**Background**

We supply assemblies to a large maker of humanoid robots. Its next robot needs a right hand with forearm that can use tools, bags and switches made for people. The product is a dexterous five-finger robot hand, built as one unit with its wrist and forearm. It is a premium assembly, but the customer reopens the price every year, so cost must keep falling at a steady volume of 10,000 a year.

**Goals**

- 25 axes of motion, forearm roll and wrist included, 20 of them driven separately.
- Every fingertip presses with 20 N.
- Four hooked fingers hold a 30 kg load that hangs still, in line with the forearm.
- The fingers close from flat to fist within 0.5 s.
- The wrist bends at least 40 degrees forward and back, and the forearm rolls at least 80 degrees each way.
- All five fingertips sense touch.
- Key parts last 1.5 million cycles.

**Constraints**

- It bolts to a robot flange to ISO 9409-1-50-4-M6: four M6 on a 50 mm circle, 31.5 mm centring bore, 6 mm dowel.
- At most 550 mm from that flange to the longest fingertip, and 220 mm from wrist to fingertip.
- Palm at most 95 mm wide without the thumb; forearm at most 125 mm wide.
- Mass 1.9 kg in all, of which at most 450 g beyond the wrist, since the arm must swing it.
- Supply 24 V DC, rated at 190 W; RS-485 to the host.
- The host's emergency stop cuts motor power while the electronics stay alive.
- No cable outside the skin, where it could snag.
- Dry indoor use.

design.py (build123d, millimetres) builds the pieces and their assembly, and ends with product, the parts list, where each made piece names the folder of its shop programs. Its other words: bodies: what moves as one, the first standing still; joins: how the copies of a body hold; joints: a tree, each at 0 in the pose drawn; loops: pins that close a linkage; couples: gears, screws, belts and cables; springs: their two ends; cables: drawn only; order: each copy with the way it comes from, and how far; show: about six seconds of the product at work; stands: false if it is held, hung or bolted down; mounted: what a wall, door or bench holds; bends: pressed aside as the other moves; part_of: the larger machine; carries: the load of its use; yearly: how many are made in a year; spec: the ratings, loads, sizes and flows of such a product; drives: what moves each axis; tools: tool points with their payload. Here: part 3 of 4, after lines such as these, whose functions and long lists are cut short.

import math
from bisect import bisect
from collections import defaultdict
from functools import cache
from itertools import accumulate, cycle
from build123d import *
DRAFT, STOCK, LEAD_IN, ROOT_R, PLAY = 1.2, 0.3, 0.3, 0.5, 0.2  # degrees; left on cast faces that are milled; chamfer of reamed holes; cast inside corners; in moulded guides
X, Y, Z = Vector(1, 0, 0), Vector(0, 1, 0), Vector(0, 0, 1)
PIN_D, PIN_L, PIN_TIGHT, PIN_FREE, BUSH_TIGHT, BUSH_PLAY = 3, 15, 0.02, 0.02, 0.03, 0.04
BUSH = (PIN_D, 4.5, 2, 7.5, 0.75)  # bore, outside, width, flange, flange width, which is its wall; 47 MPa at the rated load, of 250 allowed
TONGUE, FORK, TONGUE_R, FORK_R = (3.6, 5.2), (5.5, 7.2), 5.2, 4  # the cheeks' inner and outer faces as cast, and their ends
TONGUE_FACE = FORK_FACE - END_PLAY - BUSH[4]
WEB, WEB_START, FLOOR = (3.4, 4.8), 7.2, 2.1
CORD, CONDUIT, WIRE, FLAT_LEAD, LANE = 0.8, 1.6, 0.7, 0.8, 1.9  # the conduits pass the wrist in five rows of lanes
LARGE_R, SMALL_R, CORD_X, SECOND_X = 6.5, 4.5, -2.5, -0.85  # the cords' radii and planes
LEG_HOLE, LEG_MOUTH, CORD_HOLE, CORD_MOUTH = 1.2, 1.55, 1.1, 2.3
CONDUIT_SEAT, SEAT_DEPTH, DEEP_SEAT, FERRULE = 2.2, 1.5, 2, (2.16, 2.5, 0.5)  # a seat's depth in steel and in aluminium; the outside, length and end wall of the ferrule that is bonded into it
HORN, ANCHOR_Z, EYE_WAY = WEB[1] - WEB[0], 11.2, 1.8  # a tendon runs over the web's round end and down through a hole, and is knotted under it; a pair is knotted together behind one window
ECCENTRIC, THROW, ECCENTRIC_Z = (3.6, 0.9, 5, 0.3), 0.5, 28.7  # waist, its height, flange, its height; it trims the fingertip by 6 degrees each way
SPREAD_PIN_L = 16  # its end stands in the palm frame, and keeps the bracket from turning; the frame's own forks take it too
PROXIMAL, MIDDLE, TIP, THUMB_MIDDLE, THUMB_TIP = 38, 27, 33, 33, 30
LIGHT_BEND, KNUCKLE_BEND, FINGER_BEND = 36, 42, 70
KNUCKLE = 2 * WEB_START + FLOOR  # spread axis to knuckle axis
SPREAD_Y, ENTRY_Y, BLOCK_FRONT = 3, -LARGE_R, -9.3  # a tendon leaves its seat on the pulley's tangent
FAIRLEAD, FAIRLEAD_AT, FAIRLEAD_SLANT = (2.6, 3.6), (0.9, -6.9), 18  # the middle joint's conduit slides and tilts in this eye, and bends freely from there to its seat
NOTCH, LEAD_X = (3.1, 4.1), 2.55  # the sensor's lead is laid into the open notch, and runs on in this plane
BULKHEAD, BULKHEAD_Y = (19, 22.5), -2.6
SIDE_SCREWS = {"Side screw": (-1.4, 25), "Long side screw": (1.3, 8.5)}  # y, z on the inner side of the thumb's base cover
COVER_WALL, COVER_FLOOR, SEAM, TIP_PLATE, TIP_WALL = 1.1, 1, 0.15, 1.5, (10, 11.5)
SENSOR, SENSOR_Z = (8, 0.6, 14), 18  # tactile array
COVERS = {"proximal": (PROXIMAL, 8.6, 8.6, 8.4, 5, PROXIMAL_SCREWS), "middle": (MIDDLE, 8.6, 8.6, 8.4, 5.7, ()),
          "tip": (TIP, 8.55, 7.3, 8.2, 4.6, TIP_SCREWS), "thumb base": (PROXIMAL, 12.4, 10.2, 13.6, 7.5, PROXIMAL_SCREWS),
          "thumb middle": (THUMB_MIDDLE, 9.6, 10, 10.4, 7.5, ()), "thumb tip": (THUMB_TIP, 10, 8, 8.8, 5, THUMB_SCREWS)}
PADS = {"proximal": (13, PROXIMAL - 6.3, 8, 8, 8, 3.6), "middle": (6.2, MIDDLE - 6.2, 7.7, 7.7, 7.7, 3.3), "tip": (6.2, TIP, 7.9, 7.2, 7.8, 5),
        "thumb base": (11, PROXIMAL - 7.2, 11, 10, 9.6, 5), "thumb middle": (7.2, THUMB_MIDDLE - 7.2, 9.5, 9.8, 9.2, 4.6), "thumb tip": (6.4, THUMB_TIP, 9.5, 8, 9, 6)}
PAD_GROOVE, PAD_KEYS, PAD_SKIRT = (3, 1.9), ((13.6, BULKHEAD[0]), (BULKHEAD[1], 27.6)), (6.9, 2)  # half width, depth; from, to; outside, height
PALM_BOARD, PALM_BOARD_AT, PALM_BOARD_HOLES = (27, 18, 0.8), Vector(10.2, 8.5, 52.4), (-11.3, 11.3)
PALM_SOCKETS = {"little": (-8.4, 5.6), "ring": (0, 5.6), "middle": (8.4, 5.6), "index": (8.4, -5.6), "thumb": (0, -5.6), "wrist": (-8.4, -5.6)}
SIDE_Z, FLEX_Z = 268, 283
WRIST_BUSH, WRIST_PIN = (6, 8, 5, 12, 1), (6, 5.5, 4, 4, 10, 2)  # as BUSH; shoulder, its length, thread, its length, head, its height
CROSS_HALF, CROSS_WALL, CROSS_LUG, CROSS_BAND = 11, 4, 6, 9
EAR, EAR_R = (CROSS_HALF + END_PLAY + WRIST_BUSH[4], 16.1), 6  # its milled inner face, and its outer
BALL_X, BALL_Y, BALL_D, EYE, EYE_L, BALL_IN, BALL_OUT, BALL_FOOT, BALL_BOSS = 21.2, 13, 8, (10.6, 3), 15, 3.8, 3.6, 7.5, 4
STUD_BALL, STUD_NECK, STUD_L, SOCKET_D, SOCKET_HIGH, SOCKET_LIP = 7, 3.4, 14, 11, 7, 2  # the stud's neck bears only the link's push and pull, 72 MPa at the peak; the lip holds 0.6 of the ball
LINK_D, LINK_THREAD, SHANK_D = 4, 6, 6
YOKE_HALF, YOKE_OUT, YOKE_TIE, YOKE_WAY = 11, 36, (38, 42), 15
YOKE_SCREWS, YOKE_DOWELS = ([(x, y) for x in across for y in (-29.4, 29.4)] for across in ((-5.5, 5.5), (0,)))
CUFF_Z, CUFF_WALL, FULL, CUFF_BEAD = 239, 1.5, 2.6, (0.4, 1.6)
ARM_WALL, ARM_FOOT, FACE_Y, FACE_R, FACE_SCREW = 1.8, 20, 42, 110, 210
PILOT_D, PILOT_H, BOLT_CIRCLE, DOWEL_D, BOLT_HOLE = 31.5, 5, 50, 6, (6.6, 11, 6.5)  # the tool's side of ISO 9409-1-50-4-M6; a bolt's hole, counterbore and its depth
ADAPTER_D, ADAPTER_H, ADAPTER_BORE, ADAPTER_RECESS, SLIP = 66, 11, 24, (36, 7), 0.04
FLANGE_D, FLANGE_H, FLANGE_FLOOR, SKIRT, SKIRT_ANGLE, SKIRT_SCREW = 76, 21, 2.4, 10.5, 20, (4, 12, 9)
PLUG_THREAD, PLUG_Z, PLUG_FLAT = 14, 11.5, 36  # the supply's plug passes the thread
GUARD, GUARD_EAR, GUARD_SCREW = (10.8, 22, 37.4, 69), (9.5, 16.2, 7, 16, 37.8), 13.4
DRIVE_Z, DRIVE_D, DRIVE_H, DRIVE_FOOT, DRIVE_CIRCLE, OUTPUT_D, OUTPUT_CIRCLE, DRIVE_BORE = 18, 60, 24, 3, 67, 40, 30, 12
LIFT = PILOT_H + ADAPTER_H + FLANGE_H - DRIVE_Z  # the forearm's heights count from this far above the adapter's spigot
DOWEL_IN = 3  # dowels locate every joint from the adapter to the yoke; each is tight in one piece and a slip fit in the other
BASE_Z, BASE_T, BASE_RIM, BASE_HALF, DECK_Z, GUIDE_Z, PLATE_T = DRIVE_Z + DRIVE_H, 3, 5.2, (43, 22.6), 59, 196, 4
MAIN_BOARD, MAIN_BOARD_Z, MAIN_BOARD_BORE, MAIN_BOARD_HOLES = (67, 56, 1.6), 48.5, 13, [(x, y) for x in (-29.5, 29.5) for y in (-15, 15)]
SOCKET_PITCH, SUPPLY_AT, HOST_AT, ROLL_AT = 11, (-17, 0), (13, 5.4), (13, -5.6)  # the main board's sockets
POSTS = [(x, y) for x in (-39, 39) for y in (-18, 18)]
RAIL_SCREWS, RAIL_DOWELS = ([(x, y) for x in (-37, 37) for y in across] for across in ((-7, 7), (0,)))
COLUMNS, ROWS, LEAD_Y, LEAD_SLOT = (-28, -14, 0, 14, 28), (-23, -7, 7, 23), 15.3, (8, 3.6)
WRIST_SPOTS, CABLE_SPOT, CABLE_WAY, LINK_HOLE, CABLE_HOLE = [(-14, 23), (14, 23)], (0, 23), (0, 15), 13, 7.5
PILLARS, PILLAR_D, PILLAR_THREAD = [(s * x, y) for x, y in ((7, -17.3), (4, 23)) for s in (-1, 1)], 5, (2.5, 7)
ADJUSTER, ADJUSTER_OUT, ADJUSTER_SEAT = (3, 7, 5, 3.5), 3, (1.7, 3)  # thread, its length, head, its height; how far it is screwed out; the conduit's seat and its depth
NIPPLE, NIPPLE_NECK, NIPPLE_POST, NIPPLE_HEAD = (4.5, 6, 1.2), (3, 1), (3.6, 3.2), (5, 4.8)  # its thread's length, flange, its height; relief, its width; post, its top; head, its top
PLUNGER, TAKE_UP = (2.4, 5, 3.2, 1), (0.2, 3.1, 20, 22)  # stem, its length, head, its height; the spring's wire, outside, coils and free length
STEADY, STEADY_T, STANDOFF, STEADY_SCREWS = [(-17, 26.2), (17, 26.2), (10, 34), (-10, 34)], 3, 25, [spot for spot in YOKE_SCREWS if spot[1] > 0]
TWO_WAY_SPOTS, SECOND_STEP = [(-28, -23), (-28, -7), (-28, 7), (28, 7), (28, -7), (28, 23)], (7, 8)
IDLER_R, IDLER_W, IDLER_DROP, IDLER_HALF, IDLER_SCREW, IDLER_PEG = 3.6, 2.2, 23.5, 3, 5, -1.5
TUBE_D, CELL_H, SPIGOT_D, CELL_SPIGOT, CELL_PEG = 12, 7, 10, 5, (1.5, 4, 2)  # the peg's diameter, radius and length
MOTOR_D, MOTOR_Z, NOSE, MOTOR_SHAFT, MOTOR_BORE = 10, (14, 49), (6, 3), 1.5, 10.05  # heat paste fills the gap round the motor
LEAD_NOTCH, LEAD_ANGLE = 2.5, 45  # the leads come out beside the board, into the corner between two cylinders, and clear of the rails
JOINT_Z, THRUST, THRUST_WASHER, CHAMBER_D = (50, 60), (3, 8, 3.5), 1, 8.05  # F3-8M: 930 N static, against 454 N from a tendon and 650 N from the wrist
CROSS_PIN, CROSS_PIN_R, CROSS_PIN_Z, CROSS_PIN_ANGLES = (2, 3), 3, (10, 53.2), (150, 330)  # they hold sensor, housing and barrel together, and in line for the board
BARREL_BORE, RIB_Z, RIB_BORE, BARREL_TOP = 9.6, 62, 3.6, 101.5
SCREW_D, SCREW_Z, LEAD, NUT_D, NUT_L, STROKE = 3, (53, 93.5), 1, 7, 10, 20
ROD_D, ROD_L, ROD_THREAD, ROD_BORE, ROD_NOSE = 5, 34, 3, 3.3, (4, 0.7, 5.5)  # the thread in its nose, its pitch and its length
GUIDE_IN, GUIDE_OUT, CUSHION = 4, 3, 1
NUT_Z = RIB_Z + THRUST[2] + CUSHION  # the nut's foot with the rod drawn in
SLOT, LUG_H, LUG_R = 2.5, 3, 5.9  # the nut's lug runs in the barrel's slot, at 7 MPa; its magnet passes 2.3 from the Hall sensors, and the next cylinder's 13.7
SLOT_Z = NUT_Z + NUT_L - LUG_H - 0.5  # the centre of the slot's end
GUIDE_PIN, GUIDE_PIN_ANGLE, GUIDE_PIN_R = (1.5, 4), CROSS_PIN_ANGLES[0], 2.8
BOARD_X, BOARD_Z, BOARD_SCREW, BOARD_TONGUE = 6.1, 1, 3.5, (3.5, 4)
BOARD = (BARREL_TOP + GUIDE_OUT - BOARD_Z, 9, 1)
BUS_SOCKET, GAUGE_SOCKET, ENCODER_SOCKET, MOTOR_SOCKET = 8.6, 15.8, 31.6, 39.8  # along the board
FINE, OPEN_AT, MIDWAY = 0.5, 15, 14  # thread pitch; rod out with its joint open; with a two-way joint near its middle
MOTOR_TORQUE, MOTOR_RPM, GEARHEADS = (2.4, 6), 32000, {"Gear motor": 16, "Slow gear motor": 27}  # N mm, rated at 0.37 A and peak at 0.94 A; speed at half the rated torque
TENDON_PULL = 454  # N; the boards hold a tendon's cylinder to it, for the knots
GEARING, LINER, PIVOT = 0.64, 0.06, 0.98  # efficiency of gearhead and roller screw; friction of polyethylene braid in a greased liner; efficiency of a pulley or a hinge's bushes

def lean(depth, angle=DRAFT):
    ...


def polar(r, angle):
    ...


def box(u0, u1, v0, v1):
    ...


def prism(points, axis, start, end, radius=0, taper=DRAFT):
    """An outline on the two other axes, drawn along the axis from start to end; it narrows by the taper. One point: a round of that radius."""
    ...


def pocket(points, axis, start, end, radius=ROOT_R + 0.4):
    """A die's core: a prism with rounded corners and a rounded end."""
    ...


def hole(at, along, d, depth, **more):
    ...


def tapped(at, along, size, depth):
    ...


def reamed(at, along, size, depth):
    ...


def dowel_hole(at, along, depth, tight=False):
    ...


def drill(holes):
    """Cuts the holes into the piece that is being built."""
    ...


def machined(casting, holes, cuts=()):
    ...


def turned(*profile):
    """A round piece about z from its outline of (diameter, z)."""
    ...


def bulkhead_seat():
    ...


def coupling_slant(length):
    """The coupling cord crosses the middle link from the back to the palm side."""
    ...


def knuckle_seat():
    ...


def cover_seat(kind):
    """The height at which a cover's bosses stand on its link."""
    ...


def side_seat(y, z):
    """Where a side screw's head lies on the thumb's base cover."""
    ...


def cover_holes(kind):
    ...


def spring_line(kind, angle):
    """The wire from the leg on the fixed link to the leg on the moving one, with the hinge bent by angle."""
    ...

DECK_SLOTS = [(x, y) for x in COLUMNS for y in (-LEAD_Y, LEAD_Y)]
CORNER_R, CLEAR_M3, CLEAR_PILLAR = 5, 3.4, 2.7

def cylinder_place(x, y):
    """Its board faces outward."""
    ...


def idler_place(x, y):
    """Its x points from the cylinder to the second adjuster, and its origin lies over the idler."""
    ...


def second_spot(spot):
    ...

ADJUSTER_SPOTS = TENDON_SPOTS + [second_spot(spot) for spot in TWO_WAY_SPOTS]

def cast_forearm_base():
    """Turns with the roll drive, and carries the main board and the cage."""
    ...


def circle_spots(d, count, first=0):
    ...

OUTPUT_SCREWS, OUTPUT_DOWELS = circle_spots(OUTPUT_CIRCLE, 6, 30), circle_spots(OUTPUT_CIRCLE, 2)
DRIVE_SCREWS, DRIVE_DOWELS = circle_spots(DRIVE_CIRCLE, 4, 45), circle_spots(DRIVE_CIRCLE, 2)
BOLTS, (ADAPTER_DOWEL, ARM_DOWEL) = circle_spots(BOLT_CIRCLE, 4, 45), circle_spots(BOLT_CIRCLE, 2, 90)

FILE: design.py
def base_holes():
    return [hole((0, 0, BASE_T), -Z, DRIVE_BORE, 8), *[hole((*spot, BASE_T), -Z, CLEAR_M3, 5) for spot in OUTPUT_SCREWS], *[dowel_hole((*spot, BASE_T), -Z, 5) for spot in OUTPUT_DOWELS],
            *[tapped((*spot, DECK_Z - BASE_Z), -Z, 3, 6) for spot in POSTS], *[dowel_hole((*spot, DECK_Z - BASE_Z), -Z, 6.5) for spot in RAIL_DOWELS],
            *[tapped((*spot, MAIN_BOARD_Z - BASE_Z), -Z, 2.5, 7.5) for spot in MAIN_BOARD_HOLES]]


def make_forearm_base():
    return machined(cast_forearm_base(), base_holes())


def make_cable_bush():
    """A rubber sleeve that is pushed into the base, where the cables twist."""
    bore, outside = DRIVE_BORE - 2, DRIVE_BORE + 0.2
    return turned((bore, 0.2), (outside, 0.2), (outside, BASE_T), (outside + 2, BASE_T), (outside + 2, BASE_T + 1), (bore + 1, BASE_T + 1), (bore, BASE_T + 0.5))


def skirt_seats():
    """The faces of the screws that hold the flange on its adapter; heights from the face on which the two meet."""
    return [Plane((*spot, -SKIRT / 2), x_dir=Z, z_dir=(*spot, 0)) for spot in circle_spots(FLANGE_D - 0.4, 4, SKIRT_ANGLE)]


def adapter_holes():
    return [reamed((*ARM_DOWEL, -ADAPTER_H), Z, DOWEL_D + PIN_FREE, 8.5), dowel_hole((*ADAPTER_DOWEL, 0), -Z, 5, tight=True),
            *[tapped(seat.origin - seat.z_dir * ((FLANGE_D - ADAPTER_D) / 2 - 0.2), -seat.z_dir, SKIRT_SCREW[0], 8.4) for seat in skirt_seats()]]


def make_arm_adapter():
    """Is bolted to the robot first, with four M6 x 12 that its counterbores take; the forearm is then set over it and screwed on from the side."""
    foot, rim, spigot, (recess, depth) = -ADAPTER_H - PILOT_H, ADAPTER_D - SLIP, PILOT_D - SLIP / 2, ADAPTER_RECESS
    bolts = [hole((*spot, 0), -Z, d, deep) for d, deep in ((BOLT_HOLE[0], ADAPTER_H + 1), BOLT_HOLE[1:]) for spot in BOLTS]
    return machined(turned((ADAPTER_BORE, foot), (spigot - 1, foot), (spigot, foot + 0.5), (spigot, -ADAPTER_H), (rim, -ADAPTER_H), (rim, -0.8), (rim - 1.6, 0),
                           (recess, 0), (recess, -depth), (ADAPTER_BORE, -depth)), bolts + adapter_holes())


def flange_cores():
    """The cover half's steel, which forms the skirt's inside."""
    return prism([(0, 0)], "z", -SKIRT, -STOCK, ADAPTER_D / 2 - STOCK + 0.1)


def cast_arm_flange():
    """A cup under the roll drive, with the connector at the rear and a skirt that goes over the adapter."""
    r = FLANGE_D / 2
    with BuildPart() as room:
        add(pocket([(0, 0)], "z", FLANGE_H, FLANGE_FLOOR, r - 2.6))
        add([prism([spot], "z", 0, FLANGE_H + 1, 3.4) for spot in DRIVE_SCREWS + DRIVE_DOWELS], mode=Mode.SUBTRACT)
        add(prism(box(-19, 19, r - 7.5, r + 2), "z", 0, FLANGE_H + 1), mode=Mode.SUBTRACT)  # for the connector and its guard's screws
    with BuildPart() as flange:
        add(prism([(0, 0)], "z", -SKIRT, FLANGE_H, r))
        add(room.part, mode=Mode.SUBTRACT)
        add(flange_cores(), mode=Mode.SUBTRACT)
        add(prism([(0, 0)], "z", FLANGE_FLOOR + 1, -1, ADAPTER_RECESS[0] / 2), mode=Mode.SUBTRACT)
    return flange.part


def flange_holes():
    d, _, head = SKIRT_SCREW
    return [*[hole(seat.origin, -seat.z_dir, d + 0.3, 7, countersink=head) for seat in skirt_seats()], dowel_hole((*ADAPTER_DOWEL, 0), Z, 5),
            *[tapped((*spot, FLANGE_H), -Z, 3, 6) for spot in DRIVE_SCREWS], *[dowel_hole((*spot, FLANGE_H), -Z, 5, tight=True) for spot in DRIVE_DOWELS],
            hole((0, PLUG_FLAT, PLUG_Z), -Y, PLUG_THREAD - 1, 9.5, tap=PLUG_THREAD, pitch=1, tap_depth=7.5),
            *[tapped((s * GUARD_SCREW, PLUG_FLAT - 0.5, PLUG_Z), -Y, 2.5, 4.2) for s in (1, -1)]]


def make_arm_flange():
    cuts = [prism([(0, 0)], "z", -SKIRT - 1, 0, ADAPTER_D / 2, 0), prism(box(-20, 20, -SKIRT - 1, FLANGE_H + 1), "y", PLUG_FLAT, 50, taper=0)]
    return machined(cast_arm_flange(), flange_holes(), cuts)


def make_plug_guard():
    """A hood over the robot's angled plug, open toward the robot; its two ears lie on the arm flange. Heights as the flange's."""
    (half, top, start, end), (near, far, low, high, face) = GUARD, GUARD_EAR
    with BuildPart() as guard:
        add(prism(box(-half, half, -30, top), "y", start, end, 4))
        for s in (1, -1):
            add(prism(box(*sorted((s * near, s * far)), low, high), "y", PLUG_FLAT - 3, face))
        add(prism(box(ARM_WALL - half, half - ARM_WALL, -40, top - ARM_WALL), "y", start - 1, end - ARM_WALL, 4 - ARM_WALL), mode=Mode.SUBTRACT)
        # the ears' backs follow the flange's flat and its round
        add(prism([(-18, 33.4), (-11.3, PLUG_FLAT), (11.3, PLUG_FLAT), (18, 33.4), (18, 20), (-18, 20)], "z", low - 1, high + 1, taper=0), mode=Mode.SUBTRACT)
        add(prism(box(-20, 20, -50, -SKIRT), "y", PLUG_FLAT, end + 1, taper=0), mode=Mode.SUBTRACT)
        add([prism([(s * GUARD_SCREW, PLUG_Z)], "y", PLUG_FLAT - 4, face + 1, 1.4, 0) for s in (1, -1)], mode=Mode.SUBTRACT)
    return guard.part


def make_connector():
    return turned((0, -7), (PLUG_THREAD, -7), (PLUG_THREAD, 0), (17, 0), (17, 3.5), (12, 3.5), (12, 13), (9, 13), (9, 5), (0, 5))


def make_roll_drive():
    with BuildPart() as case:
        add(turned((DRIVE_BORE + 4.1, 0), (FLANGE_D - 2, 0), (FLANGE_D - 2, DRIVE_FOOT), (DRIVE_D, DRIVE_FOOT), (DRIVE_D, DRIVE_H - 2), (DRIVE_D - 2, DRIVE_H - 1),
                   (OUTPUT_D + 0.1, DRIVE_H - 1), (OUTPUT_D + 0.1, DRIVE_H - 7.05), (DRIVE_BORE + 4.1, DRIVE_H - 7.05)))
        drill([*[hole((*spot, 0), Z, CLEAR_M3, DRIVE_FOOT) for spot in DRIVE_SCREWS], *[dowel_hole((*spot, 0), Z, DRIVE_FOOT) for spot in DRIVE_DOWELS]])
    return case.part


def make_roll_output():
    with BuildPart() as output:
        add(turned((DRIVE_BORE, 0), (DRIVE_BORE + 4, 0), (DRIVE_BORE + 4, DRIVE_H - 7), (OUTPUT_D, DRIVE_H - 7), (OUTPUT_D, DRIVE_H), (DRIVE_BORE, DRIVE_H)))
        drill([*[hole((*spot, DRIVE_H), -Z, 3, 6) for spot in OUTPUT_SCREWS], *[dowel_hole((*spot, DRIVE_H), -Z, DOWEL_IN, tight=True) for spot in OUTPUT_DOWELS]])
    return output.part


def make_main_board():
    with BuildPart() as board:
        with BuildSketch():
            RectangleRounded(*MAIN_BOARD[:2], 3)
            Circle(MAIN_BOARD_BORE / 2, mode=Mode.SUBTRACT)
            with Locations(*MAIN_BOARD_HOLES):
                Circle(1.35, mode=Mode.SUBTRACT)
        extrude(amount=MAIN_BOARD[2])
    return board.part


# ---------------------------------------------------------------- the cylinder, 19 times

def radial(angle, z, d, depth, **more):
    way = Vector(*polar(1, angle))
    return hole(way * (TUBE_D / 2) + Z * z, -way, d, depth, **more)


def cross_pin_holes(z, tight, turn=0):
    """A pin is tight in the outer tube, and a slip fit in the spigot."""
    return [radial(angle + turn, z, CROSS_PIN[0] - 0.2, CROSS_PIN[1] + 1.2, ream=round(CROSS_PIN[0] + (-PIN_TIGHT if tight else PIN_FREE), 2)) for angle in CROSS_PIN_ANGLES]

def make_force_sensor():
    top, (peg, radius, length) = CELL_H + CELL_SPIGOT, CELL_PEG
    with BuildPart() as cell:
        add(turned((3, 0), (TUBE_D, 0), (TUBE_D, CELL_H), (SPIGOT_D, CELL_H), (SPIGOT_D, top - 0.3), (SPIGOT_D - 0.6, top), (0, top), (0, 5), (3, 5)))
        add(prism(box(3, BOARD_X, -3, 3), "z", 0, CELL_H - 0.5, taper=0))
        add(prism([(0, radius)], "z", 0, -length, peg / 2, 0))
        drill([hole((BOARD_X, 0, BOARD_SCREW), -X, 1.6, 3.8), *cross_pin_holes(CROSS_PIN_Z[0], False)])
    return cell.part


def open_slot(angle, width, end, mouth):
    """Milled through a tube's wall, from its mouth to a round end about that height."""
    with BuildPart() as slot:
        with BuildSketch(Plane((0, 0, (end + mouth) / 2), x_dir=Z, z_dir=(*polar(1, angle), 0))):
            SlotCenterToCenter(abs(mouth - end), width)
        extrude(amount=TUBE_D)
    return slot.part


def housing_holes():
    """The housing's notch lies on its y axis."""
    return cross_pin_holes(CROSS_PIN_Z[0], True, 90 - LEAD_ANGLE) + cross_pin_holes(CROSS_PIN_Z[1], False, 90 - LEAD_ANGLE)


def make_motor_housing():
    """Takes the gear motor from the rear, with its leads in the open notch; its spigot goes into the barrel, round the lower thrust bearing."""
    spigot, nose = SPIGOT_D - SLIP, MOTOR_Z[1] + NOSE[1]
    tube = turned((MOTOR_BORE, CELL_H), (TUBE_D, CELL_H), (TUBE_D, JOINT_Z[0]), (spigot, JOINT_Z[0]), (spigot, JOINT_Z[1] - 0.4), (spigot - 0.6, JOINT_Z[1] - 0.1),
                  (CHAMBER_D, JOINT_Z[1] - 0.1), (CHAMBER_D, nose), (NOSE[0], nose), (NOSE[0], MOTOR_Z[1]), (MOTOR_BORE, MOTOR_Z[1]))
    return machined(tube, housing_holes(), [open_slot(90, LEAD_NOTCH, MOTOR_Z[0] - 1, CELL_H)])


def guide_pin_hole(z, d, **more):
    return radial(GUIDE_PIN_ANGLE, z - GUIDE_IN / 2, d, 4.5, **more)


def barrel_holes():
    return [*cross_pin_holes(CROSS_PIN_Z[1], True), guide_pin_hole(BARREL_TOP, GUIDE_PIN[0] - 0.2, ream=GUIDE_PIN[0] - PIN_TIGHT)]


def make_barrel():
    """Its rib stands between the two thrust bearings; its slot keeps the nut from turning."""
    seat = RIB_Z + THRUST_WASHER
    tube = turned((SPIGOT_D, JOINT_Z[0]), (TUBE_D, JOINT_Z[0]), (TUBE_D, BARREL_TOP), (BARREL_BORE, BARREL_TOP), (BARREL_BORE, seat), (CHAMBER_D, seat), (CHAMBER_D, RIB_Z),
                  (RIB_BORE, RIB_Z), (RIB_BORE, JOINT_Z[1]), (SPIGOT_D, JOINT_Z[1]))
    return machined(tube, barrel_holes(), [open_slot(0, SLOT, SLOT_Z, BARREL_TOP)])


def make_housing_washer():
    """A thrust bearing's standing ring, with the balls and their cage; it lies on z = 0."""
    bore, outside, high = THRUST
    return turned((bore + 0.2, 0), (outside, 0), (outside, THRUST_WASHER), (outside - 0.4, THRUST_WASHER), (outside - 0.4, high - THRUST_WASHER), (bore + 0.2, high - THRUST_WASHER))


def make_shaft_washer():
    bore, outside, high = THRUST
    return turned(*box(bore, outside - 0.2, high - THRUST_WASHER, high))


def mould_guide_block():
    """Guides the rod and holds the board's tongue; its key closes the barrel's slot, and a pin keeps it in; heights from the barrel's top."""
    reach, half, key = BOARD_X + BOARD[2] + 1.2, BOARD_TONGUE[1] / 2, SLOT / 2 - 0.05
    with BuildPart() as block:
        add(turned((ROD_D + PLAY, -GUIDE_IN), (BARREL_BORE - 0.6, -GUIDE_IN), (BARREL_BORE - 0.15, 0.8 - GUIDE_IN), (BARREL_BORE - 0.15, 0), (TUBE_D, 0),
                   (TUBE_D - 2 * lean(GUIDE_OUT), GUIDE_OUT), (ROD_D + PLAY, GUIDE_OUT)))
        add(prism(box(4, reach, -half - 1.3, half + 1.3), "z", 0, GUIDE_OUT, 0.8))
        add(prism(box(4, LUG_R - 0.1, -key, key), "z", 0, -2.5, taper=0))
        add(prism(box(BOARD_X - PLAY / 2, BOARD_X + BOARD[2] + PLAY / 2, -half - PLAY, half + PLAY), "z", 0, GUIDE_OUT, taper=0), mode=Mode.SUBTRACT)
    return block.part


def make_guide_block():
    return machined(mould_guide_block(), [guide_pin_hole(0, GUIDE_PIN[0])])


def make_rod():
    """Its nose takes a ball socket, or a tendon's nipple; the wall round that thread bears 92 MPa at the wrist's peak."""
    d, _, length = ROD_NOSE
    return turned((ROD_BORE, 0), (ROD_D, 0), (ROD_D, ROD_L - 0.15), (ROD_D - 0.3, ROD_L), (d, ROD_L), (d, ROD_L - length), (ROD_BORE, ROD_L - length))


def make_gear_motor():
    """A pin spanner in the two holes of its rear screws it into the housing."""
    top = MOTOR_Z[1] + NOSE[1]
    case = turned((0, MOTOR_Z[0]), (MOTOR_D, MOTOR_Z[0]), (MOTOR_D, MOTOR_Z[1]), (NOSE[0], MOTOR_Z[1]), (NOSE[0], top), (MOTOR_SHAFT + 0.05, top), (MOTOR_SHAFT + 0.05, top - 6), (0, top - 6))
    return machined(case, [hole((x, 0, MOTOR_Z[0]), Z, 1.2, 1.5) for x in (-3.5, 3.5)])


def d_shaft():
    with BuildPart() as shaft:
        add(turned(*box(0, MOTOR_SHAFT, MOTOR_Z[1] + NOSE[1] - 5.95, SCREW_Z[0] + 3)))
        add(prism(box(MOTOR_SHAFT / 2 - 0.2, 2, -2, 2), "z", SCREW_Z[0] - 0.5, SCREW_Z[0] + 4, taper=0), mode=Mode.SUBTRACT)
    return shaft.part


def make_motor_shaft():
    return d_shaft()


def make_roller_screw():
    """Its collar bears on the upper thrust bearing, and the lock nut on the lower."""
    collar = RIB_Z + THRUST[2], NUT_Z - 0.3
    with BuildPart() as screw:
        add(turned((0, SCREW_Z[0]), (SCREW_D, SCREW_Z[0]), (SCREW_D, collar[0]), (ROD_D, collar[0]), (ROD_D, collar[1]), (SCREW_D, collar[1]), (SCREW_D, SCREW_Z[1]), (0, SCREW_Z[1])))
        add(d_shaft(), mode=Mode.SUBTRACT)
    return screw.part


def make_roller_nut():
    half = SLOT / 2 - 0.03
    with BuildPart() as nut:
        add(turned((SCREW_D + 0.05, 0), (BARREL_BORE - 0.1, 0), (BARREL_BORE - 0.1, 3), (NUT_D, 3), (NUT_D, NUT_L), (ROD_D, NUT_L),
                   (ROD_D, NUT_L - ROD_THREAD), (SCREW_D + 0.05, NUT_L - ROD_THREAD)))
        add(prism(box(3, LUG_R - 0.1, -half, half), "z", NUT_L - LUG_H, NUT_L, taper=0))
    return nut.part


def make_cushion():
    with BuildPart() as ring:
        Torus((ROD_D + CUSHION) / 2, CUSHION / 2)
    return ring.part


def make_cylinder_board():
    length, wide, thick = BOARD
    with BuildPart() as board:
        with BuildSketch():
            Rectangle(length - BOARD_TONGUE[0], wide, align=(Align.MIN, Align.CENTER))
            Rectangle(length, BOARD_TONGUE[1], align=(Align.MIN, Align.CENTER))
            with Locations((BOARD_SCREW - BOARD_Z, 0)):
                Circle(0.9, mode=Mode.SUBTRACT)
        extrude(amount=thick)
    return board.part


# ---------------------------------------------------------------- where each copy stands, what it moves with, and when it goes in

PLACES, BODIES = defaultdict(list), defaultdict(list, flange=[])
JOINTS, JOINS, COUPLES, LOOPS, DRIVES, SPRINGS, CABLES, ORDER = [], [], [], [], [], [], [], []
GROUND, HAND, TO_X, TO_Y, OVER = Pos(0, 0, LIFT), Pos(0, 0, FLEX_Z), Rot(0, 90, 0), Rot(-90, 0, 0), Rot(180, 0, 0)
WOUND, SPRING_PIECES = {0: "", LIGHT_BEND: " lightly wound", KNUCKLE_BEND: " half wound", FINGER_BEND: " wound"}, {}
# Screws: standard, thread, length, head, its height, its dome
SCREWS = {"Cover screw": ("ISO7045", 1.6, 4, 3.2, 1.3, 0.4), "Palm screw": ("ISO7045", 2, 5, 4, 1.6, 0.4), "Bracket screw": ("ISO7380", 2.5, 6, 4.7, 1.4, 0.8),
          "Shell screw": ("ISO7380", 2.5, 6, 4.7, 1.4, 0.8), "Strip screw": ("ISO7380", 2.5, 8, 4.7, 1.4, 0.8), "Frame screw": ("ISO7380", 3, 8, 5.7, 1.65, 0.8),
          "Rod end screw": ("ISO7380", 4, 12, 7.6, 2.2, 0.8), "Tie screw": ("TAPPING", 2.2, 22, 4.2, 1.8, 0.35), "Idler screw": ("ISO7045", 2, 8, 4, 1.6, 0.4),
          "Side screw": ("ISO7045", 1.6, 5, 3.2, 1.3, 0.4), "Long side screw": ("ISO7045", 1.6, 6, 3.2, 1.3, 0.4), "Pillar screw": ("ISO7380", 2.5, 10, 4.7, 1.4, 0.8)}
DOWELS = {"Dowel": (PIN_D, 2 * DOWEL_IN), "Long dowel": (PIN_D, 12), "Idler pin": (PIN_D, 2 * IDLER_HALF), "Cross pin": CROSS_PIN, "Guide pin": GUIDE_PIN}
DIAMOND_PINS = {"Diamond pin": (DOWEL_IN, DOWELS["Dowel"][1]), "Long diamond pin": (2 * PLATE_T, DOWELS["Long dowel"][1])}  # shank, length


def spot(place, *point):
    return [round(v, 3) for v in (GROUND * place * Pos(*point)).position]


def way(place, direction):
    return [round(v, 6) for v in (place * Pos(Vector(direction).normalized())).position - place.position]


def put(piece, body, place):
    """Adds a copy, and gives its name."""
    PLACES[piece].append(GROUND * place)
    BODIES[body].append(f"{piece}-{len(PLACES[piece])}")
    return BODIES[body][-1]


def step(copies, place=None, direction=None, travel=0, **more):
    """One step of the order: the copies come from that direction of the place."""
    moves = {"from": way(place, direction), "travel": travel} if direction is not None else {}
    return {"put": [copies] if isinstance(copies, str) else list(copies), **moves, **more}


def group(name, *steps):
    ORDER.append({"group": name, "steps": list(steps)})
    return "@" + name


def screws(piece, body, places):
    """Screws whose heads face one way, as one step."""
    return step([put(piece, body, p) for p in places], places[0], Z, SCREWS[piece][2] + 4)


def dowels(piece, body, places, seats):
    """Dowels that are pressed into the seats from their +z, as one step."""
    pins = [put(piece, body, place) for place in places]
    JOINS.extend([pin, seat, "press"] for pin, seat in zip(pins, cycle(seats)))
    return step(pins, places[0], Z, DOWELS[piece][1] + 2)


def dowel_pair(body, face, spots, *seats, dowel="Dowel", diamond="Diamond pin"):
    """A round dowel, unless a spigot does its work, and a diamond pin that are pressed into a face, as one step; a keyed punch sets the pin's lands across the line between them."""
    (first, second), (shank, length) = map(Vector, spots), DIAMOND_PINS[diamond]
    pins = [put(piece, body, face * Plane(at - Z * shank, x_dir=second - first, z_dir=Z).location) for piece, at in ((dowel, first), (diamond, second)) if piece]
    JOINS.extend([pin, seat, "press"] for pin, seat in zip(pins, cycle(seats)))
    return step(pins, face, Z, length + 2)


def cable(d, finish, *points):
    """points: body, place, point and, if the way to the neighbours does not do, direction. Gives the sum of its bends, in radians."""
    at = [Vector(spot(p[1], *p[2])) for p in points]
    ways = [way(p[1], p[3]) if len(p) > 3 else way(Pos(), (at[min(k + 1, len(at) - 1)] - at[k]).normalized() + (at[k] - at[max(k - 1, 0)]).normalized() if 0 < k < len(at) - 1
            else at[1] - at[0] if k == 0 else at[-1] - at[-2]) for k, p in enumerate(points)]
    CABLES.append({"d": d, "finish": finish, "through": [[p[0], list(a), w] for p, a, w in zip(points, at, ways)]})
    headings = [(b - a).normalized() * (6 * t * (1 - t)) + Vector(u) * ((1 - t) * (1 - 3 * t)) + Vector(v) * (t * (3 * t - 2))
                for a, b, u, v in zip(at, at[1:], ways, ways[1:]) for t in (0, 0.25, 0.5, 0.75, 1)]
    return sum(math.radians(a.get_angle(b)) for a, b in zip(headings, headings[1:]))


def joint(name, kind, on, moves, place, axis, span=None):
    JOINTS.append({"name": name, "type": kind, "on": on, "moves": moves, "at": spot(place, 0, 0, 0), "axis": way(place, axis), **({"range": list(span)} if span else {})})


def hinge(name, parent, child, place, angle, span, tongue, fork, sheaves, kind, tongue_moves, long_pin=0):
    """Pin, two bushes, pulleys and, with a kind, its return spring. tongue and fork are the two links' copies; a long pin ends that far from the middle.
    Gives the steps that load the tongue, the pin's name and the hinge's place."""
    tongue_body, fork_body = (child, parent) if tongue_moves else (parent, child)
    joint(name, "hinge", parent, child, place, X, [end - angle for end in span])
    pin = put("Spread pin" if long_pin else "Hinge pin", fork_body, place * TO_X * Pos(0, 0, long_pin - SPREAD_PIN_L if long_pin else -PIN_L / 2))
    sides = [place * Rot(0, 90 * s, 0) * Pos(0, 0, TONGUE_FACE + BUSH[4] - BUSH[2]) for s in (1, -1)]
    bushes = [put("Hinge bush", tongue_body, side) for side in sides]
    JOINS.extend([[pin, fork, "press"], *[[bush, tongue, "press"] for bush in bushes]])
    wheel, *beside = (put(f"{sheave} pulley", fork_body, place * TO_X) for sheave in sheaves)
    if kind:
        SPRING_PIECES[f"{kind} spring{WOUND[angle]}"] = kind, angle
        spring = put(f"{kind} spring{WOUND[angle]}", parent, place)
        first, _, last, _ = spring_line(kind, angle)
        SPRINGS.append({"copy": spring, "from": [parent, spot(place, *first)], "to": [child, spot(place, *last)]})
        # a short slave pin keeps them in the tongue, until the hinge pin drives it out
        wheel = group(f"{name} pulley", step(wheel), step(spring, place, X, 8), *[step(other, place, -X, 4) for other in beside])
    mouth = (place * Rot(angle, 0, 0), -Z) if tongue_moves else (place, Z)
    return {"load": [*[step(bush, side, Z, 5) for bush, side in zip(bushes, sides)], step(wheel, *mouth, 16)], "pin": pin, "place": place}


def pinned(parts, direction=X):
    return step(parts["pin"], parts["place"], direction, SPREAD_PIN_L + 2)


def ferrule(body, place, seat, holder, out=None):
    """Bonds a conduit's ferrule into its seat. out: the way from which it comes to the seat's mouth. Gives its step, and the conduit's last two points."""
    at = place * seat.location
    copy = put("Ferrule", body, at)
    JOINS.append([copy, holder, "glue"])
    path = [[(FERRULE[1] + 0.5) * v for v in way(at, -Z)], [12 * v for v in (way(place, out) if out else way(at, -Z))]]
    return step(copy, path=path), [(body, at, (0, 0, -z), Z) for z in FERRULE[1:]]


def wrap(body, place, x, radius, start, end):
    """Points of a cord on a pulley; angles run from the back (+y) over the top (+z)."""
    count, turn = max(round(abs(end - start) / 45), 1), 90 if end > start else -90
    angles = [start + (end - start) * k / count for k in range(count + 1)] if abs(end - start) > 8 else [start]
    return [(body, place, (x, *polar(radius, a)), (0, *polar(1, a + turn))) for a in angles]


def touch(y, z, radius, side):
    """The angle at which a cord from that point meets the pulley."""
    return math.degrees(math.atan2(z, y)) % 360 + side * math.degrees(math.acos(radius / math.hypot(y, z)))


def flexor(parent, child, place, angle, x, radius, entry, tail):
    """A tendon from its entry (y, z) round the pulley's palm side. tail: its points (y, z, heading) in the moving link, up to its end."""
    moved, (y, z, _) = place * Rot(angle, 0, 0), tail[0]
    start, leave = touch(*entry, radius, -1), touch(y, z, max(radius - CORD, 1) if math.hypot(y, z) < radius else radius, 1) + angle
    return [*wrap(parent, place, x, radius, start, min(start, (start + leave) / 2)), *[(child, moved, (x, y, z), (0, *polar(1, heading))) for y, z, heading in tail]]


def over_horn(end):
    return [(WEB[0], WEB_START - CORD / 2, 0), (WEB[1] + CORD / 2, WEB_START + HORN, 90), (WEB[1] + CORD / 2, end, 90)]


def to_knot(z=ANCHOR_Z):
    return [*over_horn(z - CORD_MOUTH / 2), (WEB[0] + 0.4, z, 180), (WEB[0] - CORD, z, 180)]


def through_floor(y):
    """Up through a block's window at y."""
    return [(y - (EYE_WAY + FLOOR) / 2, WEB_START - CORD / 2, 0), *[(y - (EYE_WAY - CORD) / 2, z, 90) for z in (KNUCKLE / 2, WEB_START + FLOOR + CORD)]]


# Adapter, roll drive, base and main board
flange_at, drive_at = Pos(0, 0, DRIVE_Z - FLANGE_H), Pos(0, 0, DRIVE_Z)
adapter, flange, plug_at = put("Arm adapter", "flange", flange_at), put("Arm flange", "flange", flange_at), flange_at * Pos(0, PLUG_FLAT, PLUG_Z) * TO_Y
roll = put("Roll drive case", "flange", drive_at), put("Roll drive output", "forearm", drive_at)
forearm_base, cable_bush = (put(piece, "forearm", Pos(0, 0, BASE_Z)) for piece in ("Forearm base", "Cable bush"))
JOINS.append([cable_bush, forearm_base, "press"])
joint("forearm roll", "hinge", "flange", "forearm", drive_at, Z, (-90, 90))
DRIVES.append({"joint": "forearm roll", "by": list(roll), "rated": 3.5, "peak": 9, "speed": 180, "brake": False})
BUILD = [step(adapter), dowel_pair("flange", flange_at, [(0, 0), ADAPTER_DOWEL], adapter, dowel=None), step(flange, Pos(), Z, 15),
         *[step(put("Skirt screw", "flange", flange_at * seat.location), seat.location, Z, 15) for seat in skirt_seats()],
         step(put("Connector", "flange", plug_at), plug_at, Z, 10), dowel_pair("flange", drive_at, DRIVE_DOWELS, flange),
         step(roll, Pos(), Z, 10), screws("Frame screw", "flange", [drive_at * Pos(*s, DRIVE_FOOT) for s in DRIVE_SCREWS]),
         dowel_pair("forearm", Pos(0, 0, BASE_Z), OUTPUT_DOWELS, roll[1]), step(forearm_base, Pos(), Z, 10),
         screws("Frame screw", "forearm", [Pos(*s, BASE_Z + BASE_T) for s in OUTPUT_SCREWS]), step(cable_bush, Pos(), Z, 10),
         step(put("Main board", "forearm", Pos(0, 0, MAIN_BOARD_Z)), Pos(), Z, 20),
         screws("Bracket screw", "forearm", [Pos(*s, MAIN_BOARD_Z + MAIN_BOARD[2]) for s in MAIN_BOARD_HOLES])]
CYLINDERS, BOARD_TOP = {}, MAIN_BOARD_Z + MAIN_BOARD[2]


def through_roll(x, y, socket, side):
    """Up the roll drive's hollow shaft, where a cable twists, and over to its socket."""
    return [("flange", Pos(), (x, y, DRIVE_Z + 3), Z), ("forearm", Pos(), (x, y, MAIN_BOARD_Z - 1), Z), ("forearm", Pos(), (x + 6.5 * side, socket[1] / 2 + y / 2, BOARD_TOP + 4.4), X * side),
            ("forearm", Pos(), (*socket, BOARD_TOP + 2.5), X * side)]


for y, colour in ((1.5, "red"), (-1.5, "black")):
    cable(1.8, f"{colour} rubber", ("flange", plug_at, (-1.6, 1.5 - y, -7), -Z), ("flange", plug_at, (-1.6, 1.5 - y, -24), -Z), *through_roll(-1.6, y, (SUPPLY_AT[0] - 8, 2.5 * y / 1.5), -1))
cable(2, "grey rubber", ("flange", plug_at, (1.6, 0, -7), -Z), ("flange", plug_at, (1.6, 0, -24), -Z), *through_roll(1.6, 1.5, HOST_AT, 1))
cable(2.6, "black rubber", ("flange", drive_at, (1.9, -21, 0), -Z), ("flange", drive_at, (1.9, -11.5, -9), Y), *through_roll(1.9, -1.5, ROLL_AT, 1))


def drive(axis, unit, arm, share, limit=math.inf, **more):
    """What a cylinder gives at a joint, on a lever of arm mm; share: how many work together, or what the conduit leaves; limit: the force to which its board holds it."""
    ratio = GEARHEADS[unit["gearhead"]]
    rated, peak = (round(min(2 * math.pi * torque * ratio * GEARING / LEAD, limit) * share * arm / 1000, 2) for torque in MOTOR_TORQUE)
    DRIVES.append({"joint": axis, "by": list(unit["motor"]), "rated": rated, "peak": peak, "speed": round(math.degrees(MOTOR_RPM / 60 / ratio * LEAD / arm)), "brake": False, **more})


def socket_x(x):
    return x / COLUMNS[3] * SOCKET_PITCH


def main_socket(x, y):
    """Every plug goes in from the front or the rear, at the board's edge: an outer row's on top, an inner row's underneath, with its lead looped round the other."""
    out, edge, u = Y * math.copysign(1, y), MAIN_BOARD[1] / 2, socket_x(x)
    if abs(y) == ROWS[-1]:
        return [("forearm", Pos(), Vector(u, 0, BOARD_TOP + 1.5) + out * edge, out)]
    return [("forearm", Pos(), Vector(u, 0, MAIN_BOARD_Z - 1.5) + out * edge, out), ("forearm", Pos(), Vector(u - 3, 0, BOARD_TOP + 1) + out * (edge + 7.5), Z),
            ("forearm", Pos(), Vector(u - 4, 0, DECK_Z - 3.2) + out * edge, -out), ("forearm", Pos(), Vector(x - 2 * out.Y, 0, DECK_Z - 3.2) + out * (LEAD_Y + 3.5), -out)]


def cylinder(name, x, y, out, gear_motor="Gear motor"):
    """One cylinder with its rod so far out."""
    at = Pos(0, 0, DECK_Z + PLATE_T) * cylinder_place(x, y)
    screw_body, rod_body, nut_at = f"{name} screw", f"{name} rod", at * Pos(0, 0, NUT_Z + out)
    notch_at = at * Rot(0, 0, LEAD_ANGLE - 90)
    cell, housing, barrel = put("Force sensor", "forearm", at), put("Motor housing", "forearm", notch_at), put("Barrel", "forearm", at)
    motor = put(gear_motor, "forearm", at), put(f"{gear_motor} shaft", screw_body, at)
    screw, nut = put("Roller screw", screw_body, at), put("Roller nut", rod_body, nut_at)
    seats = at * Pos(0, 0, RIB_Z), at * Pos(0, 0, JOINT_Z[1]) * OVER
    upper, lower = ((put("Thrust bearing outer ring", "forearm", seat), put("Thrust bearing inner ring", screw_body, seat)) for seat in seats)
    lock = put("Lock nut", screw_body, seats[1] * Pos(0, 0, THRUST[2]))
    rod = put("Rod", rod_body, nut_at * Pos(0, 0, NUT_L - ROD_THREAD))
    cushions = put("Cushion", screw_body, at * Pos(0, 0, NUT_Z - CUSHION / 2)), put("Cushion", rod_body, nut_at * Pos(0, 0, NUT_L + CUSHION / 2))
    guide = put("Guide block", "forearm", at * Pos(0, 0, BARREL_TOP))
    board_at = at * Plane((BOARD_X, 0, BOARD_Z), x_dir=Z, z_dir=X).location
    board = put("Cylinder board", "forearm", board_at)
    JOINS.append([motor[1], screw, "press"])  # a flat on the shaft, in a push fit
    JOINS.extend([[cushions[0], screw, "press"], [cushions[1], rod, "press"]])  # buffers that are stretched on, and seal nothing
    joint(f"{name} rod", "slide", "forearm", rod_body, nut_at, Z, (-out, STROKE - out))
    joint(f"{name} screw", "hinge", "forearm", screw_body, at, Z)
    COUPLES.append({"follows": f"{name} screw", "drive": f"{name} rod", "ratio": -360 / LEAD, "between": [screw, nut], "unit": True})
    cable(FLAT_LEAD, "black rubber", *main_socket(x, y), ("forearm", board_at, (-BOARD_Z - PLATE_T, 2, 2.1), X), ("forearm", board_at, (BOARD_SCREW - BOARD_Z, 2.5, 2), X),
          ("forearm", board_at, (BUS_SOCKET - 2, 1, 1.8), X))
    for start, socket, lane in (((0, 5.2, 4), GAUGE_SOCKET, -0.9), ((0, 3, MOTOR_Z[0] - 1.4), ENCODER_SOCKET, 0), ((0, 3, MOTOR_Z[0] - 0.5), MOTOR_SOCKET, 0.9)):
        cable(WIRE, "red rubber", ("forearm", notch_at, start, Y), ("forearm", at, (BOARD_X + BOARD[2] / 2 + lane / 2, 5.3, start[2] + 2.4), Z), ("forearm", board_at, (socket - 3, -5.3, lane), X),
              ("forearm", board_at, (socket, -2.2, 1.8), Y))

    def pins(piece, tube, z, radius, angles):
        return [dowels(piece, "forearm", [at * Rot(0, 0, angle) * Pos(radius, 0, z) * TO_X], [tube]) for angle in angles]

    gearing = group(f"{name} motor", step(housing), step(motor, at, -Z, 50), step(cell, at, -Z, 8), *pins("Cross pin", housing, CROSS_PIN_Z[0], CROSS_PIN_R, CROSS_PIN_ANGLES))
    spindle = group(f"{name} spindle", step([screw, nut]), step(cushions[0], at, -Z, 30), step(upper, at, -Z, 16))
    unit = group(f"{name} cylinder", step(barrel), step(spindle, at, Z, 52), step(lower, at, -Z, 14), step(lock, at, -Z, 9), step(gearing, at, -Z, 14),
                 *pins("Cross pin", barrel, CROSS_PIN_Z[1], CROSS_PIN_R, CROSS_PIN_ANGLES), step(rod, at, Z, 32), step(cushions[1], at, Z, 40), step(guide, at, Z, 36),
                 *pins("Guide pin", barrel, BARREL_TOP - GUIDE_IN / 2, GUIDE_PIN_R, [GUIDE_PIN_ANGLE]), step(board, at, -Z, BOARD[0] + 6),
                 screws("Cover screw", "forearm", [board_at * Pos(BOARD_SCREW - BOARD_Z, 0, BOARD[2])]))
    CYLINDERS[name] = {"unit": unit, "motor": motor, "gearhead": gear_motor, "nose": Pos(x, y, DECK_Z + PLATE_T + NUT_Z + out + NUT_L - ROD_THREAD + ROD_L), "spot": (x, y)}


# Each tendon axis: its cylinder's spot, its radius at the joint, and the joint's angle from the open end of its range. The knuckles, which need most force, have the straightest conduits.
TENDONS = {"little knuckle": ((-14, -7), LARGE_R, LIGHT_BEND), "ring knuckle": ((-14, 7), LARGE_R, LIGHT_BEND), "middle knuckle": ((0, 7), LARGE_R, KNUCKLE_BEND),
           "index knuckle": ((14, 7), LARGE_R, 0), "thumb knuckle": ((0, -7), LARGE_R, KNUCKLE_BEND), "thumb middle": ((14, -7), LARGE_R, KNUCKLE_BEND),
           "little middle": ((-14, -23), LARGE_R, FINGER_BEND), "ring middle": ((0, -23), LARGE_R, FINGER_BEND), "middle middle": ((14, -23), LARGE_R, FINGER_BEND),
           "index middle": ((28, -23), LARGE_R, 0), "palm arch": ((-28, 23), SMALL_R, 0),
           **{axis: (where, LARGE_R, 0) for axis, where in zip(("little spread", "ring spread", "middle spread", "index spread", "thumb rotation", "thumb abduction"), TWO_WAY_SPOTS)}}
SLOW_AXES = ("palm arch", "thumb rotation", "thumb abduction")  # they need force more than speed
for axis, (where, radius, bent) in TENDONS.items():
    cylinder(axis, *where, MIDWAY if where in TWO_WAY_SPOTS else OPEN_AT - round(radius * math.radians(bent), 1), "Slow gear motor" if axis in SLOW_AXES else "Gear motor")
for axis, where in zip(("left push", "right push"), WRIST_SPOTS):
    cylinder(axis, *where, STROKE / 2, "Slow gear motor")

# Guide plate and wrist
top, cross_at = Pos(0, 0, GUIDE_Z + PLATE_T), Pos(0, 0, SIDE_Z)
guide_plate, yoke, cross = put("Guide plate", "forearm", Pos(0, 0, GUIDE_Z)), put("Wrist yoke", "forearm", top), put("Wrist cross", "wrist cross", cross_at)
frame = put("Palm frame", "palm", HAND)
joint("wrist side bend", "hinge", "forearm", "wrist cross", cross_at, Y, (-20, 20))
joint("wrist flexion", "hinge", "wrist cross", "palm", HAND, X, (-45, 45))
wrist_bushes, wrist_pins = [], []
for side, body, ear in [(cross_at * Rot(90 * s, 0, 0), "forearm", yoke) for s in (1, -1)] + [(HAND * Rot(0, 90 * s, 0), "palm", frame) for s in (1, -1)]:
    bush = put("Wrist bush", body, side * Pos(0, 0, EAR[0] - WRIST_BUSH[4] + WRIST_BUSH[2]) * OVER)
    JOINS.append([bush, ear, "press"])
    wrist_bushes.append(step(bush, side, -Z, 6))
    wrist_pins.append(step(put("Wrist pin", "wrist cross", side * Pos(0, 0, CROSS_HALF)), side, Z, 12))
idlers = []
for k, where in enumerate(TWO_WAY_SPOTS, 1):
    at = Pos(0, 0, GUIDE_Z) * idler_place(*where)
    block, axle = put("Idler block", "forearm", at), at * Pos(0, 0, -IDLER_DROP) * TO_Y
    wheel = put("Idler", "forearm", axle)
    idlers.append(step(group(f"idler {k}", step(block), step(wheel, at, -Z, 10), dowels("Idler pin", "forearm", [axle * Pos(0, 0, -IDLER_HALF)], [block])), Pos(), -Z, 6))
idlers.append(screws("Idler screw", "forearm", [top * idler_place(*s) * Pos(0, IDLER_SCREW) for s in TWO_WAY_SPOTS]))
grommet, steady_at = put("Grommet", "forearm", Pos(*CABLE_WAY, GUIDE_Z)), Pos(0, 0, GUIDE_Z - STANDOFF - STEADY_T)
head = group("wrist", step(guide_plate), step(grommet, Pos(), -Z, 8), dowel_pair("forearm", top, YOKE_DOWELS, guide_plate), *idlers,
             step([put("Pillar", "forearm", Pos(*s, DECK_Z + PLATE_T)) for s in PILLARS], Pos(), -Z, 5), screws("Pillar screw", "forearm", [top * Pos(*s) for s in PILLARS]),
             step([put("Lock nut", "forearm", top * Pos(*s)) for s in ADJUSTER_SPOTS], Pos(), Z, 5),
             step([put("Adjuster", "forearm", top * Pos(*s, ADJUSTER_OUT)) for s in ADJUSTER_SPOTS], Pos(), Z, 12), step(yoke, Pos(), Z, 15),
             screws("Frame screw", "forearm", [Pos(*s, GUIDE_Z) * OVER for s in YOKE_SCREWS if s not in STEADY_SCREWS]),
             step([put("Standoff", "forearm", Pos(*s, GUIDE_Z)) for s in STEADY_SCREWS], Pos(), -Z, 12), step(put("Rod steady", "forearm", steady_at), Pos(), -Z, 140),
             screws("Frame screw", "forearm", [steady_at * Pos(*s) * OVER for s in STEADY_SCREWS]), *wrist_bushes[:2], step(cross, Pos(), Z, 20), *wrist_pins[:2])

# Push links
LINK_SPAN = math.dist((WRIST_SPOTS[1][0], WRIST_SPOTS[1][1], CYLINDERS["right push"]["nose"].position.Z + SOCKET_HIGH), (BALL_X, BALL_Y, FLEX_Z))
LINK_L, ball_steps, link_steps, eye_screws = round(LINK_SPAN - STUD_L - EYE_L + 2 * LINK_THREAD, 1), [], [], []
for axis, s in (("left push", -1), ("right push", 1)):
    low, high = CYLINDERS[axis]["nose"] * Pos(0, 0, SOCKET_HIGH), HAND * Pos(s * BALL_X, BALL_Y, 0)
    along = (high.position - low.position).normalized()
    link_at, body = Plane(low.position, x_dir=Y.cross(along), z_dir=along).location, f"{axis} link"
    ball = put("Ball socket", f"{axis} rod", low), put("Ball stud", body, link_at)
    eye = put("Rod end", body, link_at * Pos(0, 0, LINK_SPAN)), put("Rod end ball", "palm", high * Rot(0, 90 * s, 0))
    link = put("Push link", body, link_at * Pos(0, 0, STUD_L - LINK_THREAD))
    joint(body, "ball", f"{axis} rod", body, link_at, Z, (-15, 15))
    LOOPS.append({"between": [body, "palm"], "at": spot(high, 0, 0, 0), "type": "ball", "axis": [1, 0, 0]})
    ball_steps.append(step(ball, Pos(), Z, 30))
    link_steps += [step(link, link_at, Z, 20), step(eye, link_at, Z, 20)]
    eye_screws.append(screws("Rod end screw", "palm", [high * Rot(0, 90 * s, 0) * Pos(0, 0, BALL_OUT)]))

# The cage is closed before it goes on the base. Each tendon is knotted first, and screwed into its rod while the cage is open; its plain tail goes up through its adjuster as the guide plate comes down.
deck, under = put("Cylinder plate", "forearm", Pos(0, 0, DECK_Z)), Pos(0, 0, DECK_Z) * OVER
HALVES = Pos(), Rot(0, 0, 180)
rails = [put("Side rail", "forearm", half) for half in HALVES][::-1]
grommets = [put("Oval grommet", "forearm", Pos(*s, DECK_Z)) for s in DECK_SLOTS]
singles = [axis for axis in TENDONS if TENDONS[axis][0] not in TWO_WAY_SPOTS]
terminals = [step([put(piece, f"{axis} rod", CYLINDERS[axis]["nose"] * Pos(0, 0, -sunk)) for axis in axes], Pos(), Z, 14)
             for piece, axes, sunk in (("Plunger", singles, NIPPLE[0]), ("Slack spring", singles, NIPPLE[0] + PLUNGER[1]), ("Tendon nipple", TENDONS, 0))]
cage = group("cage", step(deck), step(grommets, Pos(), -Z, 8), step(rails, Pos(), Z, 10), dowel_pair("forearm", under, RAIL_DOWELS, *rails, dowel="Long dowel", diamond="Long diamond pin"),
             *[step(c["unit"], Pos(), Z, 135) for c in CYLINDERS.values()], *terminals, *ball_steps,
             screws("Frame screw", "forearm", [under * Pos(x, -y) for x, y in RAIL_SCREWS + [c["spot"] for c in CYLINDERS.values()]]),
             dowels("Dowel", "forearm", [Pos(*s, GUIDE_Z - DOWEL_IN) for s in RAIL_DOWELS], rails), step(head, Pos(), Z, 145),
             screws("Frame screw", "forearm", [top * Pos(*s) for s in RAIL_SCREWS]), screws("Pillar screw", "forearm", [under * Pos(x, -y) for x, y in PILLARS]))
# The screws into the base's posts are set in from the side, and a straight driver reaches them past the guide plate's corners
BUILD += [step(cage, Pos(), Z, 10), *[step(put("Frame screw", "forearm", Pos(x, y, DECK_Z + PLATE_T)), path=[[0, 0, 12], [x / 2, y, 0]]) for x, y in POSTS], *link_steps]
# Both cylinders work both axes and share stroke and force between them: the controller keeps flexion / 45 + side bend / 25 within 1.
# The torques are those of the straight wrist; bent fully back, the lever has 0.6 of its length
for axis, other, push, arm in (("wrist flexion", "wrist side bend", "right push", BALL_Y), ("wrist side bend", "wrist flexion", "left push", BALL_X)):
    drive(axis, CYLINDERS[push], arm, 2, **{"with": other})
cuff = put("Cuff", "forearm", Pos(0, 0, CUFF_Z))
FEET = sorted([*ADJUSTER_SPOTS, CABLE_WAY])
LANES = {foot: ((k - 2) * LANE, (n - (len(column) - 1) / 2) * LANE) for k in range(5) for column in [sorted(FEET[5 * k:5 * k + 5], key=lambda s: s[1])] for n, foot in enumerate(column)}

def conduit_foot(foot):
    """From the guide plate through the yoke's tie and the wrist's centre."""
    lane = Vector(LANES[foot])
    return [("forearm", top, (*foot, ADJUSTER_OUT + ADJUSTER[3]), Z), ("forearm", top, lane + (Vector(foot) - lane) * 0.04 + Z * YOKE_TIE[0]),
            ("wrist cross", cross_at, lane - Z * 4, Z), ("palm", HAND, lane + Z * 2, Z)]


def tendon(axis, *sides):
    """A cylinder's tendons, their conduits and its drive. Each side: the conduit's way in the hand, and the bare tendon's way on from there.
    A tendon is plain polyethylene braid of 1100 N, cut from the reel; its stopper knots keep 550 N, and the cylinder pulls 454 N at most. It is threaded from the rod to the joint,
    and knotted there last. A conduit is a steel coil with a liner of PTFE-filled acetal, bore 1, which bears the tendon in bends of 7 radius. Knots aren't drawn"""
    unit, radius, shares = CYLINDERS[axis], TENDONS[axis][1], []
    rod, idler = f"{axis} rod", idler_place(*unit["spot"])
    nipple = Pos(0, 0, unit["nose"].position.Z) * idler
    starts = [(unit["spot"], [(rod, unit["nose"], (0, 0, -NIPPLE[0] - (axis in singles) * (PLUNGER[1] + PLUNGER[3])), Z)]),
              (second_spot(unit["spot"]), [(rod, nipple, (-IDLER_R - 1.2, 0, NIPPLE[2] + CORD / 2), X), (rod, nipple, (-IDLER_R, 0, 0), -Z),
                                           *wrap("forearm", Pos(0, 0, GUIDE_Z - IDLER_DROP) * idler * Rot(0, 0, -90), 0, IDLER_R, 180, 360)])]
    for k, ((foot, start), (sheathed, bare)) in enumerate(zip(starts, sides), 1):
        run = conduit_foot(foot) + sheathed
        bends = cable(CONDUIT, "black plastic", ("forearm", top, (*foot, ADJUSTER_OUT + ADJUSTER[3] - ADJUSTER_SEAT[1]), Z), *run)
        cable(CORD, "grey plastic", *start, ("forearm", top, (*foot, -PLATE_T), Z), *run, *bare)
        shares.append(math.exp(-LINER * bends) * PIVOT ** k)
    COUPLES.append({"follows": rod, "drive": axis, "ratio": -round(math.radians(radius), 5), "cable": True})
    drive(axis, unit, radius, min(shares), TENDON_PULL)  # with one tendon these torques close the grasp, and the spring opens it


def dress(kind, body, place, link):
    """A link's cover and screws, and the step of its pad, which is lifted out of the channel before it clears the next link."""
    pad, cover = (put(f"{kind.capitalize()} {part}", body, place) for part in ("pad", "cover"))
    JOINS.append([pad, link, "glue"])
    out = 1 if "tip" in kind else FORK_R + (PAD_SKIRT[1] + 1 if "middle" in kind else WEB[0] + 0.2)
    steps = [step(pad, path=[[out * v for v in way(place, -Y)], [30 * v for v in way(place, X)]]), step(cover, place, Y, 14)]
    if cover_holes(kind):
        steps += [screws(name, body, [place * Pos(side_seat(*where)) * TO_X]) for name, where in SIDE_SCREWS.items()]
    if COVERS[kind][5]:
        return steps + [screws("Cover screw", body, [place * Pos(x, cover_seat(kind) + COVER_FLOOR, z) * TO_Y for x, z in COVERS[kind][5]])]
    JOINS.append([cover, link, "press"])
    return steps


def digit(name, root_body, root, place, angles, span, routes):
    """Three phalanges on the tongue of the copy root. routes: the ways of the two conduits and the sensor's lead up to it. Gives the steps that load the root, and the digit's own."""
    thumb = name == "thumb"
    length, kinds = (THUMB_MIDDLE, ("thumb base", "thumb middle", "thumb tip")) if thumb else (MIDDLE, ("proximal", "middle", "tip"))
    bodies = [f"{name} {part} phalanx" for part in ("first", "second", "end")]
    first = place * Rot(angles[0], 0, 0)
    middle = first * Pos(0, 0, PROXIMAL)
    second = middle * Rot(angles[1], 0, 0)
    end = second * Pos(0, 0, length)
    last = end * Rot(angles[1], 0, 0)
    links = [put(piece, body, at) for piece, body, at in zip(("Proximal link", *(("Thumb middle link", "Thumb tip link") if thumb else ("Middle link", "Tip link"))), bodies, (first, second, last))]
    knuckle = hinge(f"{name} knuckle", root_body, bodies[0], place, angles[0], (0, span), root, links[0], ["Large"], "Knuckle", False)
    bend = hinge(f"{name} middle", bodies[0], bodies[1], middle, angles[1], (0, 90), links[1], links[0], ["Flexor", "Coupling"], "Finger", True)
    tip = hinge(f"{name} end", bodies[1], bodies[2], end, angles[1], (0, 90), links[1], links[2], ["Small"], "Finger", False)
    array = put("Tactile array", bodies[2], last * Pos(0, -SENSOR[1] / 2, SENSOR_Z))
    JOINS.append([array, links[2], "glue"])
    COUPLES.append({"follows": f"{name} end", "drive": f"{name} middle", "ratio": 1, "cable": True})
    trim_at = first * Pos(CORD_X, WEB[1], ECCENTRIC_Z) * TO_Y
    trim = [step(put("Cord eccentric", bodies[0], trim_at * Pos(-THROW, 0)), trim_at, Z, 4), screws("Cover screw", bodies[0], [trim_at * Pos(0, 0, ECCENTRIC[1] + ECCENTRIC[3])])]

    def inside(body, at, angle, x):  # past a hinge on its palm side, where bending gives slack
        return body, at, (x, *polar(6, 180 + angle / 2)), (0, *polar(1, 90 + angle / 2))

    root_ferrule, root_end = ferrule(root_body, place * Pos(0, 0, -KNUCKLE), knuckle_seat(), root)
    link_ferrule, link_end = ferrule(bodies[0], first, bulkhead_seat(), links[0], -Y)
    tendon(f"{name} knuckle", ([*routes[0], *root_end], flexor(root_body, bodies[0], place, angles[0], CORD_X, LARGE_R, (ENTRY_Y, -WEB_START), to_knot())))
    tendon(f"{name} middle", ([*routes[1], (root_body, place, (*FAIRLEAD_AT, -KNUCKLE / 2), Z if thumb else (0, *polar(1, 90 + FAIRLEAD_SLANT))), *link_end],
                              flexor(bodies[0], bodies[1], middle, angles[1], SECOND_X, LARGE_R, (BULKHEAD_Y, BULKHEAD[1] - PROXIMAL), to_knot())))
    # The coupling cord runs in no conduit, and is bought to length with a spliced eye at each end, which the eccentric's flange and the cover's boss shut in.
    cable(CORD, "grey plastic", (bodies[0], first, (CORD_X, WEB[1] + CORD / 2, ECCENTRIC_Z), Z), *wrap(bodies[0], middle, CORD_X, SMALL_R, 5, coupling_slant(length) + angles[1]),
          *flexor(bodies[1], bodies[2], end, angles[1], CORD_X, SMALL_R, (0, -length / 2), over_horn(COVERS[kinds[2]][5][0][1])))
    cable(WIRE, "black rubber", *routes[2], (root_body, place, (sum(NOTCH) / 2, ENTRY_Y, -KNUCKLE / 2), Z), inside(root_body, place, angles[0], LEAD_X),
          (bodies[0], first, (LEAD_X, -4.8, 12), Z), (bodies[0], first, (LEAD_X, -4.8, PROXIMAL - 9), Z), inside(bodies[0], middle, angles[1], LEAD_X),
          (bodies[1], second, (2.2, -3, length / 2), Z), inside(bodies[1], end, angles[1], 1.8), (bodies[2], last, (1.8, -0.6, 6.2), Z), (bodies[2], last, (1.8, -0.5, SENSOR_Z - SENSOR[2] / 2), Z))
    outer = group(f"{name} phalanges", step(links[1]), *bend["load"], *tip["load"], step(links[2], last, Z, 14), pinned(tip), step(links[0], middle, -Z, 14), pinned(bend), link_ferrule, *trim)
    base, centre, nail = (dress(*dressed) for dressed in zip(kinds, bodies, (first, second, last), links))
    closing = [step(array, last, -Y, 3), centre[0], nail[0], base[0], *nail[1:], *centre[1:], *base[1:]]
    TIPS.append((f"{kinds[2].capitalize()} pad-{len(PLACES[kinds[2].capitalize() + ' pad'])}", spot(last, 0, -PADS[kinds[2]][4] + 1, PADS[kinds[2]][1] - 8)))
    return [*knuckle["load"], root_ferrule], [step(outer, first, Z, 14), pinned(knuckle), *closing]


def in_palm(*points):
    return [("palm", HAND, p) for p in points]


def board_lead(name):
    """A lead leaves its socket on the palm board."""
    x, z = PALM_SOCKETS[name]
    return [("palm", HAND, PALM_BOARD_AT + Vector(x, -PALM_BOARD[2] - 1, z), Z * math.copysign(1, z) - Y * 2)]


# Palm: arch, thumb, fingers
TIPS, palm_steps, MIRROR = [], wrist_bushes[2:], Rot(0, 0, 180)
